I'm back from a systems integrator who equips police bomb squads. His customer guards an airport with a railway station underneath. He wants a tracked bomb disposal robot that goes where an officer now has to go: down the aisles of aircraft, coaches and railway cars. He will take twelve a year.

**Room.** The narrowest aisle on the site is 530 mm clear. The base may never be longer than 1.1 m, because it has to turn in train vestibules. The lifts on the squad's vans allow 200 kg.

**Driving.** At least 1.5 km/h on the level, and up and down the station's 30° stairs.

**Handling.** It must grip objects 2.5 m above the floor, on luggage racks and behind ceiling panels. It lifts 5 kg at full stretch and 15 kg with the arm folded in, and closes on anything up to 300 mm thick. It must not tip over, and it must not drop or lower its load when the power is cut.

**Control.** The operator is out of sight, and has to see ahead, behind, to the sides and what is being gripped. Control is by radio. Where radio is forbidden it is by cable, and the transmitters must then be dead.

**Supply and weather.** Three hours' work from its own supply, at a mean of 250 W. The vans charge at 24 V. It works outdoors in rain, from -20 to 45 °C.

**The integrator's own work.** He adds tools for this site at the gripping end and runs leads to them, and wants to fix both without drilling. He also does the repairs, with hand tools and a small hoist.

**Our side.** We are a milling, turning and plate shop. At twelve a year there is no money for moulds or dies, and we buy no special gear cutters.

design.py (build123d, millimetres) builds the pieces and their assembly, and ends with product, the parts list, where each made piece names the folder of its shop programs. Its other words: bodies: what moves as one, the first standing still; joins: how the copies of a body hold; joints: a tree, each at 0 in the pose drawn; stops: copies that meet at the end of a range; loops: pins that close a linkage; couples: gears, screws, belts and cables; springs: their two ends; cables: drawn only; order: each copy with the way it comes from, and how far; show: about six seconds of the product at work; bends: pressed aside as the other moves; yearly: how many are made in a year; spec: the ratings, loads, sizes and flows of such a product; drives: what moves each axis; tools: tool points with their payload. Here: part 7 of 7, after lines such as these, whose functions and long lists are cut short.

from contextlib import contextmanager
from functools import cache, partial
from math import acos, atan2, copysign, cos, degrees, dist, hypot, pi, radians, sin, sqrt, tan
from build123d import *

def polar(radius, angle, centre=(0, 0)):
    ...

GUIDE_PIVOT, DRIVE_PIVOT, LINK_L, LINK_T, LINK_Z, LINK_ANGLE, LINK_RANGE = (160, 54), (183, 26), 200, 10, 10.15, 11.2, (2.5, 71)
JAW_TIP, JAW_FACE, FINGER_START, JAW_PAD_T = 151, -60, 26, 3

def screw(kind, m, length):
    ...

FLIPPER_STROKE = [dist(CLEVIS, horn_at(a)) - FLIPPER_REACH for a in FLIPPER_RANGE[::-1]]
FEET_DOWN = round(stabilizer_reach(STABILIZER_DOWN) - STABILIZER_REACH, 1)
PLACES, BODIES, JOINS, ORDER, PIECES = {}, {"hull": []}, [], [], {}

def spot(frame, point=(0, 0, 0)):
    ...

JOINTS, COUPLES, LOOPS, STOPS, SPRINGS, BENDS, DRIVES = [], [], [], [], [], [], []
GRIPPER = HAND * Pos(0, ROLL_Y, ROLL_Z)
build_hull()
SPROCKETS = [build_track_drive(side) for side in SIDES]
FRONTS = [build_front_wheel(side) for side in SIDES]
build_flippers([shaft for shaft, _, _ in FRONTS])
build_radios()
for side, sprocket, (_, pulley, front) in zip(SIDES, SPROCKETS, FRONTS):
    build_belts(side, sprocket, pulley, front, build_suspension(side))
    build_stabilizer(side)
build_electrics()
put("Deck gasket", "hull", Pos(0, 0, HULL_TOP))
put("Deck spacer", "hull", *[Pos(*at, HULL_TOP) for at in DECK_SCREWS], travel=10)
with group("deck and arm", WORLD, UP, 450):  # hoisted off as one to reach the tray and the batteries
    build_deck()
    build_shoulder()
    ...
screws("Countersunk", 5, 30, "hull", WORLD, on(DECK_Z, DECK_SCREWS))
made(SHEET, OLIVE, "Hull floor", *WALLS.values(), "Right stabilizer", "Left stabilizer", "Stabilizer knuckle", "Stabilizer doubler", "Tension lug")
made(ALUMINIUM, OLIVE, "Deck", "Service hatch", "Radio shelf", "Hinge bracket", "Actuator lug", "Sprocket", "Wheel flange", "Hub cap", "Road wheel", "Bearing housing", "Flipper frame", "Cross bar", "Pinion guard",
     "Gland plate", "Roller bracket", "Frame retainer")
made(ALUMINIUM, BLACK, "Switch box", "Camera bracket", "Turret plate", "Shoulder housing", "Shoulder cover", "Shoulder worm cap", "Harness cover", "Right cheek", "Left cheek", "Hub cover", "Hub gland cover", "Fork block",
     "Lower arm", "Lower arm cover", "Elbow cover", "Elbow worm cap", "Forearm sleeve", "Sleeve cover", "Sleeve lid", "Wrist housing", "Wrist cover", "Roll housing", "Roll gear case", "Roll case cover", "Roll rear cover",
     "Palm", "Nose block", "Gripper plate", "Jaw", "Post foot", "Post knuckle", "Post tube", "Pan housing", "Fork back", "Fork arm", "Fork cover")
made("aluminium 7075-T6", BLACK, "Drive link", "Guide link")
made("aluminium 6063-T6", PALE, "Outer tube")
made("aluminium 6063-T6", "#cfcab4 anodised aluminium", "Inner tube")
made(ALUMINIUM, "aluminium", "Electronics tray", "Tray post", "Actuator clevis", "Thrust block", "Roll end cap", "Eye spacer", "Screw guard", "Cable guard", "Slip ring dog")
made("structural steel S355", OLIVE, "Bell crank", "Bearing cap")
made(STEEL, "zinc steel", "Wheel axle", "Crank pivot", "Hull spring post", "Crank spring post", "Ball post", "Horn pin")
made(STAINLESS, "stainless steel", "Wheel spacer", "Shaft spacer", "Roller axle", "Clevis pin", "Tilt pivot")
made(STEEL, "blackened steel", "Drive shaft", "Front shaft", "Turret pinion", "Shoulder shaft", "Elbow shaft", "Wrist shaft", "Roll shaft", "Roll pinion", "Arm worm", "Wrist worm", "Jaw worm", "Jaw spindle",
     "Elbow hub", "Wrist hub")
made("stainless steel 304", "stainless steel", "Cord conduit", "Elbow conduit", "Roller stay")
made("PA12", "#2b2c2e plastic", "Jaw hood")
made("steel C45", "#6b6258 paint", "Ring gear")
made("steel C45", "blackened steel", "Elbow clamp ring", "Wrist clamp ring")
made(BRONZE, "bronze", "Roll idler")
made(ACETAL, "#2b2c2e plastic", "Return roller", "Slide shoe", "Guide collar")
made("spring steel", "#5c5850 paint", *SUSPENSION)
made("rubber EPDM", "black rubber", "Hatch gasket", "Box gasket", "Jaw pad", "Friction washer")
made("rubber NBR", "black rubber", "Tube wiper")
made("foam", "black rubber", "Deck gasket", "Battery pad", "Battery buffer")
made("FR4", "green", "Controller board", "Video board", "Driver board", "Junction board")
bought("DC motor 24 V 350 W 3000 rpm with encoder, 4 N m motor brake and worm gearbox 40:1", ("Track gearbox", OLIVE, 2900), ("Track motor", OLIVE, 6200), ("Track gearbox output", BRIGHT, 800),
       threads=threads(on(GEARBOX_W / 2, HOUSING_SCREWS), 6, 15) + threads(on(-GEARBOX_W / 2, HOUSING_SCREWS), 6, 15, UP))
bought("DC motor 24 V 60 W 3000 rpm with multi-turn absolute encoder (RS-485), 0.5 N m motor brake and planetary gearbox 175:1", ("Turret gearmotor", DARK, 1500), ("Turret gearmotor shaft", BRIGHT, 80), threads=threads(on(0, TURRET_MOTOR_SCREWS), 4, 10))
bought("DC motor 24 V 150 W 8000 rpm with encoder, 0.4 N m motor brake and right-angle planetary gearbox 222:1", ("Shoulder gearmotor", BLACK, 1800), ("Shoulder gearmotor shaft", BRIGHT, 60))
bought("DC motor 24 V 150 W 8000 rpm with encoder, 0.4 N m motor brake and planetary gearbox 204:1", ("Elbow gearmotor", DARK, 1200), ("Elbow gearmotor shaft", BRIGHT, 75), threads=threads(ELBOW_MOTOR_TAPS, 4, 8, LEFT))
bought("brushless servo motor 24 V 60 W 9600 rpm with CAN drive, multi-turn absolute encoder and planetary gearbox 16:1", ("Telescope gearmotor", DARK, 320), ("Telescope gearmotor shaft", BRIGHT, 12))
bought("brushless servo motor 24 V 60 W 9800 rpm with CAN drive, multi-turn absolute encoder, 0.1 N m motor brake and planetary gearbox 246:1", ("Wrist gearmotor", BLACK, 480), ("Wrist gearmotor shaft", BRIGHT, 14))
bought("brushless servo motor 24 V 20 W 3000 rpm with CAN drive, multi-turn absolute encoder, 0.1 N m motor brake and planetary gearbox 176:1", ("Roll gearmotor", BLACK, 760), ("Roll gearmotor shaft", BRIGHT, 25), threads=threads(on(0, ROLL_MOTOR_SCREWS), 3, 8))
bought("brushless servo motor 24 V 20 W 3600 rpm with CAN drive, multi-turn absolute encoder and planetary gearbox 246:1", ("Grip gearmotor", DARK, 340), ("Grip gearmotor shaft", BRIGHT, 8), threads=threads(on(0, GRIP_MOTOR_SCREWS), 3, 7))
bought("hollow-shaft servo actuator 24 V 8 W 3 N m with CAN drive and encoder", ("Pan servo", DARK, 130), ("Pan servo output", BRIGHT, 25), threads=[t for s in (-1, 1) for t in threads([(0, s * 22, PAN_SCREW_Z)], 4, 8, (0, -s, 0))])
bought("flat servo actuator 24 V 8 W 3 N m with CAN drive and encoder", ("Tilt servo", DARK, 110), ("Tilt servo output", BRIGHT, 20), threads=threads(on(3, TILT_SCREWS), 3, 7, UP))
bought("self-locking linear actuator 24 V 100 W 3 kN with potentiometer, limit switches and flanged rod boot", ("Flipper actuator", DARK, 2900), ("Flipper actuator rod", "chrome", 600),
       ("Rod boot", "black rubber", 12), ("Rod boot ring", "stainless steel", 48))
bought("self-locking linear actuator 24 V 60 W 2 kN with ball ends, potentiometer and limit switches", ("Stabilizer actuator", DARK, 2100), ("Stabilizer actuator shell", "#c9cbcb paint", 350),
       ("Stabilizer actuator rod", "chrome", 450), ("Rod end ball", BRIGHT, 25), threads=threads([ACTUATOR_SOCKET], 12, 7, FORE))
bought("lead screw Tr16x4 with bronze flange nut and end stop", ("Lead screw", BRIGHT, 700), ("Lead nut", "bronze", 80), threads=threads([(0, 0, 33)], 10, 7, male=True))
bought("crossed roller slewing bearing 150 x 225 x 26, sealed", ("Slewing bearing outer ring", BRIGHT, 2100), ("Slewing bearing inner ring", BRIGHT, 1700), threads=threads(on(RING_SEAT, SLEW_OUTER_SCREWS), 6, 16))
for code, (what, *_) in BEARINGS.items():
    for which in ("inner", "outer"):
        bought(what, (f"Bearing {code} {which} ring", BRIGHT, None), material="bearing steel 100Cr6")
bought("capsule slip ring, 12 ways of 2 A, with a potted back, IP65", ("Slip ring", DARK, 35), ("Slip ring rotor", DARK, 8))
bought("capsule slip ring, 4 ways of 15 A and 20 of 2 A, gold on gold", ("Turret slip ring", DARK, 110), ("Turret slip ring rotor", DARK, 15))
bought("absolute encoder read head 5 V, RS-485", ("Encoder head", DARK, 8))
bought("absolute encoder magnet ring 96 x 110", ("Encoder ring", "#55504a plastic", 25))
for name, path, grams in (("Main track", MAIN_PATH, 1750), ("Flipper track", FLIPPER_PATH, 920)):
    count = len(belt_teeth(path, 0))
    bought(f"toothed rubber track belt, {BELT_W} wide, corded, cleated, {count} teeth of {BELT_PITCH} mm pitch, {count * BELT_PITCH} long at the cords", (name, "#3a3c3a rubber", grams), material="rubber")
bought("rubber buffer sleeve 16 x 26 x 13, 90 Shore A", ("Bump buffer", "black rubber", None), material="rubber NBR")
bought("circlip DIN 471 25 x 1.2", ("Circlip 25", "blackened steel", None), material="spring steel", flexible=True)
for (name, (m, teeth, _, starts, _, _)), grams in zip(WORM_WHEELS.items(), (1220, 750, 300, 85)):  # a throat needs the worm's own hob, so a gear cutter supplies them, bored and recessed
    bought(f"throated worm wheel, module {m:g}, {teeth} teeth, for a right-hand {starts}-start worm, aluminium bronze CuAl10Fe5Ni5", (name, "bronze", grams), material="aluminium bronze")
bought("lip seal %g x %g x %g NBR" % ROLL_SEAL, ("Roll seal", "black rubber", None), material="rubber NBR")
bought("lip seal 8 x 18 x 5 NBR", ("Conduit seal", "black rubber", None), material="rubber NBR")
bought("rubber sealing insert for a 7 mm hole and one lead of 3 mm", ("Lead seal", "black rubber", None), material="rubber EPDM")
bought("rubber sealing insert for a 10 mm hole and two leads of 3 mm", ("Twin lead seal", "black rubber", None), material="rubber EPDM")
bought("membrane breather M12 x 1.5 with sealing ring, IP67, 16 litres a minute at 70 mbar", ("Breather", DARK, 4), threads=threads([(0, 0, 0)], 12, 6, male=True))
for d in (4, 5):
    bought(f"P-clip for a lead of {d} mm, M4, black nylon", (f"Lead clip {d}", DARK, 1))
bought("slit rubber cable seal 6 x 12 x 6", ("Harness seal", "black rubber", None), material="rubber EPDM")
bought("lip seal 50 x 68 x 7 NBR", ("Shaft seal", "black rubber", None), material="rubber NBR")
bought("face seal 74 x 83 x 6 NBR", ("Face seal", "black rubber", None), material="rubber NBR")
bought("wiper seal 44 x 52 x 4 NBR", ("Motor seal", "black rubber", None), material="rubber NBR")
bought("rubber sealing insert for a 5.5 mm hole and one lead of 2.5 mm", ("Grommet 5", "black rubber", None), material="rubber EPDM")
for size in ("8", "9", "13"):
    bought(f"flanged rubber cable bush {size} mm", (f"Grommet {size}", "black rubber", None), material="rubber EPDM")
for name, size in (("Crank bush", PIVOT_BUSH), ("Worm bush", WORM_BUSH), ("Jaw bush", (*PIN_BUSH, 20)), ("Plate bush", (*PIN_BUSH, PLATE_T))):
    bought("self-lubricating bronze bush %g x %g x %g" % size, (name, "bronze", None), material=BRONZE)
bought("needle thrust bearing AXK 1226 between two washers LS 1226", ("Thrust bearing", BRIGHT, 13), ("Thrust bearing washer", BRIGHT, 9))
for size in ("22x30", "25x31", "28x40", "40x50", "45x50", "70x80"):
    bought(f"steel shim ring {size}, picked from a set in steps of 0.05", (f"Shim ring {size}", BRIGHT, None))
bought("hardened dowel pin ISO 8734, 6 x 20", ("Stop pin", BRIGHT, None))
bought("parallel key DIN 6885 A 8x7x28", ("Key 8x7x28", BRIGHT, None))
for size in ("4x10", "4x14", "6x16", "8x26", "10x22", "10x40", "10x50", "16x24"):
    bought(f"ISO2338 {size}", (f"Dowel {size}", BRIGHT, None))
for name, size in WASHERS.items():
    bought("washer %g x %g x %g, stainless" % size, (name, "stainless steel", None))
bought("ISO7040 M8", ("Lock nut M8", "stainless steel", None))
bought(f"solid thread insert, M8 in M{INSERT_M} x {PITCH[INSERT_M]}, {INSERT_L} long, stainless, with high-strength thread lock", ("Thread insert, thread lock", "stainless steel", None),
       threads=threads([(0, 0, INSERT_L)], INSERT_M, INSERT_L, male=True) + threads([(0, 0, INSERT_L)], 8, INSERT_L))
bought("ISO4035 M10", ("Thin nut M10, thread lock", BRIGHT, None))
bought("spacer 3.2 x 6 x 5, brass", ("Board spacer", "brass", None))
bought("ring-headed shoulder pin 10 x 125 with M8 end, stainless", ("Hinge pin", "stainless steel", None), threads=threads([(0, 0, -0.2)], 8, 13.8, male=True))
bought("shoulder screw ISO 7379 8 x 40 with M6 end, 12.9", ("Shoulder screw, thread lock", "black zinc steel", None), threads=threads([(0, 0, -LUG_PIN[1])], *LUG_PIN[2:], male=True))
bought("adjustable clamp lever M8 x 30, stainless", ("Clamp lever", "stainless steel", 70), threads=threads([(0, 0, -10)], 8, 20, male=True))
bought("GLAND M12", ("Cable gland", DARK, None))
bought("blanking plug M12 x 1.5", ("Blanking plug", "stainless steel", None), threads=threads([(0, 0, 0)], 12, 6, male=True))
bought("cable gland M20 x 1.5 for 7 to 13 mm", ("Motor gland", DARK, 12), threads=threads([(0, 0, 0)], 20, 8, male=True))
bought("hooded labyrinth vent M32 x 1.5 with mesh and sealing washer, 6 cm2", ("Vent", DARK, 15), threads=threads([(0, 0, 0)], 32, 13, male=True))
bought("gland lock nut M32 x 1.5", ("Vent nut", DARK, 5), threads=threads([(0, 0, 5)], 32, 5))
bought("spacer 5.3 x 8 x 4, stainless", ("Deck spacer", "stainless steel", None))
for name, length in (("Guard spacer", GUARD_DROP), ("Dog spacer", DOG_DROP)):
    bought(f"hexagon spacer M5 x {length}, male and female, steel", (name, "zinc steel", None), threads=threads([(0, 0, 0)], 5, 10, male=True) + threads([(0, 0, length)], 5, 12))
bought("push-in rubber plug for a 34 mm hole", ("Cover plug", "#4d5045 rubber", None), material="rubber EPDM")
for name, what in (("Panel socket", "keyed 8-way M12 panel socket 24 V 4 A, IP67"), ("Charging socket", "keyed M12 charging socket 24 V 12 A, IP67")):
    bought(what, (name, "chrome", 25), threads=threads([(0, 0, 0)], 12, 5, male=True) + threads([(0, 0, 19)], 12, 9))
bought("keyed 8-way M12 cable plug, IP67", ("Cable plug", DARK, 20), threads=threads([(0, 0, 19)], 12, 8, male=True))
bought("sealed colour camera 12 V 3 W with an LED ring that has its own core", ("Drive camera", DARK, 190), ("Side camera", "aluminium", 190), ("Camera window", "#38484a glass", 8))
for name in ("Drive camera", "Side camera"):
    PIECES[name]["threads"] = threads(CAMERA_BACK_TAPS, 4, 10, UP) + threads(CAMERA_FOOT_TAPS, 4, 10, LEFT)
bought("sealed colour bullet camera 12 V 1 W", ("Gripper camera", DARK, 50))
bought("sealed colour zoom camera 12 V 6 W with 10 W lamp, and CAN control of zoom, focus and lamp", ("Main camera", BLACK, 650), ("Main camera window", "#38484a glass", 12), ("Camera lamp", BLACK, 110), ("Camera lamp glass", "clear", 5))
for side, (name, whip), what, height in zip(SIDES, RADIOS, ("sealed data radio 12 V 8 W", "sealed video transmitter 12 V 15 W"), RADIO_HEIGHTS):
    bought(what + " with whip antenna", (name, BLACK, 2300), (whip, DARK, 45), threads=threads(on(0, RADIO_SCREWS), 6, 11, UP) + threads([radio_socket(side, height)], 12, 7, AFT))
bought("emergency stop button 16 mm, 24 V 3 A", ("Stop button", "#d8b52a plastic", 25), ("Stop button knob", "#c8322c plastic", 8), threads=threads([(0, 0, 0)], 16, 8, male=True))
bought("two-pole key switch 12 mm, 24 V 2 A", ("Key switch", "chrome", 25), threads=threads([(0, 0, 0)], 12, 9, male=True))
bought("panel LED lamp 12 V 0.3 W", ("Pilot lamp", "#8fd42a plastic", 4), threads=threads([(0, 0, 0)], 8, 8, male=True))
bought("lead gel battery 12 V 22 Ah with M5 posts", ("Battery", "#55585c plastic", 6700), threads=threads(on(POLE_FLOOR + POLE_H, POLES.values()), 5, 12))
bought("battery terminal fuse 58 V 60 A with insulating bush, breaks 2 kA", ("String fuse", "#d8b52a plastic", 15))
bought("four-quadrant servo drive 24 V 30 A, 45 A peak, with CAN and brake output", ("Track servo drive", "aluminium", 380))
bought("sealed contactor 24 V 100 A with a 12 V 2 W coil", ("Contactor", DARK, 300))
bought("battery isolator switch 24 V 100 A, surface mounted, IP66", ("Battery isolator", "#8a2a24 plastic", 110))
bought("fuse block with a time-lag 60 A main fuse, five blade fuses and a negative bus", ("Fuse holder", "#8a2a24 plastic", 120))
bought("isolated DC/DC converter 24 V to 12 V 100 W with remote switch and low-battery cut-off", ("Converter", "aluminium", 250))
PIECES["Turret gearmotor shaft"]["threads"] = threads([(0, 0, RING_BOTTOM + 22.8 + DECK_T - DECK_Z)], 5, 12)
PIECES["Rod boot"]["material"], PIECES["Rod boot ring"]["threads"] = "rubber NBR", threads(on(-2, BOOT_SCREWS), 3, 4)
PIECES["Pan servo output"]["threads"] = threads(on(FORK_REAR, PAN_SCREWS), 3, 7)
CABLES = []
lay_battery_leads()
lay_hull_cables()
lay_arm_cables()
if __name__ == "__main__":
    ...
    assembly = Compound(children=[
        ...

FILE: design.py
        *[place * screw("Cap", 4, 55) for place in PLACES["Cap screw M4x55, thread lock"]],  # Cap screw M4x55, thread lock
        *[place * screw("Cap", 4, 12) for place in PLACES["Cap screw M4x12, thread lock"]],  # Cap screw M4x12, thread lock
        *[place * screw("Cap", 8, 30) for place in PLACES["Cap screw M8x30, thread lock"]],  # Cap screw M8x30, thread lock
        *[place * screw("Button", 4, 10) for place in PLACES["Button screw M4x10, thread lock"]],  # Button screw M4x10, thread lock
        *[place * screw("Cap", 3, 12) for place in PLACES["Cap screw M3x12, thread lock"]],  # Cap screw M3x12, thread lock
        *[place * screw("Countersunk", 3, 8) for place in PLACES["Countersunk screw M3x8, thread lock"]],  # Countersunk screw M3x8, thread lock
        *[place * screw("Countersunk", 4, 12) for place in PLACES["Countersunk screw M4x12, thread lock"]],  # Countersunk screw M4x12, thread lock
        *[place * screw("Cap", 8, 55) for place in PLACES["Cap screw M8x55, thread lock"]],  # Cap screw M8x55, thread lock
        *[place * screw("Countersunk", 6, 14) for place in PLACES["Countersunk screw M6x14, thread lock"]],  # Countersunk screw M6x14, thread lock
        *[place * screw("Cap", 4, 16) for place in PLACES["Cap screw M4x16"]],  # Cap screw M4x16
        *[place * screw("Countersunk", 3, 10) for place in PLACES["Countersunk screw M3x10"]],  # Countersunk screw M3x10
        *[place * screw("Button", 3, 8) for place in PLACES["Button screw M3x8, thread lock"]],  # Button screw M3x8, thread lock
        *[place * screw("Countersunk", 3, 12) for place in PLACES["Countersunk screw M3x12, thread lock"]],  # Countersunk screw M3x12, thread lock
        *[place * screw("Cap", 3, 20) for place in PLACES["Cap screw M3x20, thread lock"]],  # Cap screw M3x20, thread lock
        *[place * screw("Cap", 4, 40) for place in PLACES["Cap screw M4x40, thread lock"]],  # Cap screw M4x40, thread lock
        *[place * screw("Button", 5, 18) for place in PLACES["Button screw M5x18, thread lock"]],  # Button screw M5x18, thread lock
        *[place * screw("Countersunk", 4, 30) for place in PLACES["Countersunk screw M4x30, thread lock"]],  # Countersunk screw M4x30, thread lock
        *[place * screw("Cap", 6, 35) for place in PLACES["Cap screw M6x35, thread lock"]],  # Cap screw M6x35, thread lock
        *[place * screw("Button", 8, 80) for place in PLACES["Button screw M8x80, thread lock"]],  # Button screw M8x80, thread lock
        *[place * screw("Button", 5, 14) for place in PLACES["Button screw M5x14, thread lock"]],  # Button screw M5x14, thread lock
        *[place * screw("Countersunk", 5, 30) for place in PLACES["Countersunk screw M5x30, thread lock"]],  # Countersunk screw M5x30, thread lock
        *[place * screw("Button", 4, 6) for place in PLACES["Button screw M4x6, thread lock"]],  # Button screw M4x6, thread lock
        *[place * screw("Button", 3, 6) for place in PLACES["Button screw M3x6, thread lock"]],  # Button screw M3x6, thread lock
        *[place * screw("Cap", 6, 80) for place in PLACES["Cap screw M6x80, thread lock"]],  # Cap screw M6x80, thread lock
        *[place * screw("Button", 5, 16) for place in PLACES["Button screw M5x16, thread lock"]],  # Button screw M5x16, thread lock
        *[place * screw("Button", 5, 10) for place in PLACES["Button screw M5x10, nylon patch"]],  # Button screw M5x10, nylon patch
        *[place * screw("Button", 5, 16) for place in PLACES["Button screw M5x16, nylon patch"]],  # Button screw M5x16, nylon patch
        *[place * screw("Cap", 8, 60) for place in PLACES["Cap screw M8x60, thread lock"]],  # Cap screw M8x60, thread lock
    ])

product = {
    "name": "Tracked bomb disposal robot",
    "yearly": 12,
    "pieces": PIECES,
    "bodies": BODIES,
    "joins": JOINS,
    "joints": JOINTS,
    "stops": STOPS,
    "loops": LOOPS,
    "couples": COUPLES,
    "springs": SPRINGS,
    "bends": BENDS,
    "drives": DRIVES,
    "tools": [{"on": "Jaw-1", "at": spot(GRIPPER, (*polar(LINK_L, LINK_ANGLE, (GUIDE_PIVOT[0] + JAW_TIP - 5, GUIDE_PIVOT[1] + JAW_FACE)), 0)), "payload_kg": 5}],  # 15 kg with the arm folded
    "cables": CABLES,
    "order": ORDER,
    "show": [{"move": {"flipper rod": round(FLIPPER_STROKE[1], 2), "right rod": FEET_DOWN, "left rod": FEET_DOWN, "right track": 180, "left track": 180}, "seconds": 1.2},
             {"move": {"shoulder": -28, "elbow": 5, "telescope": 230, "wrist pitch": -30, "jaws": 40, "camera tilt": -20}, "seconds": 1.5},
             {"move": {"jaws": 0, "wrist roll": 90}, "seconds": 0.8},
             {"move": {"shoulder": 0, "elbow": 25, "telescope": 0, "wrist pitch": 0, "turret": 70, "camera pan": 40}, "seconds": 1.5},
             {"move": {"turret": 0, "elbow": 0, "wrist roll": 0, "camera pan": 0, "camera tilt": 0, "flipper rod": 0, "right rod": 0, "left rod": 0}, "seconds": 1.2}],
    "spec": {"grams": 180000, "volts": 24, "watts": 250, "run_hours": 3, "use": "vehicle, outdoor", "celsius": [-20, 45], "loads": [{"on": "Jaw-2", "newtons": 150, "way": [0, 0, -1]}]},  # mean power and temperatures
}
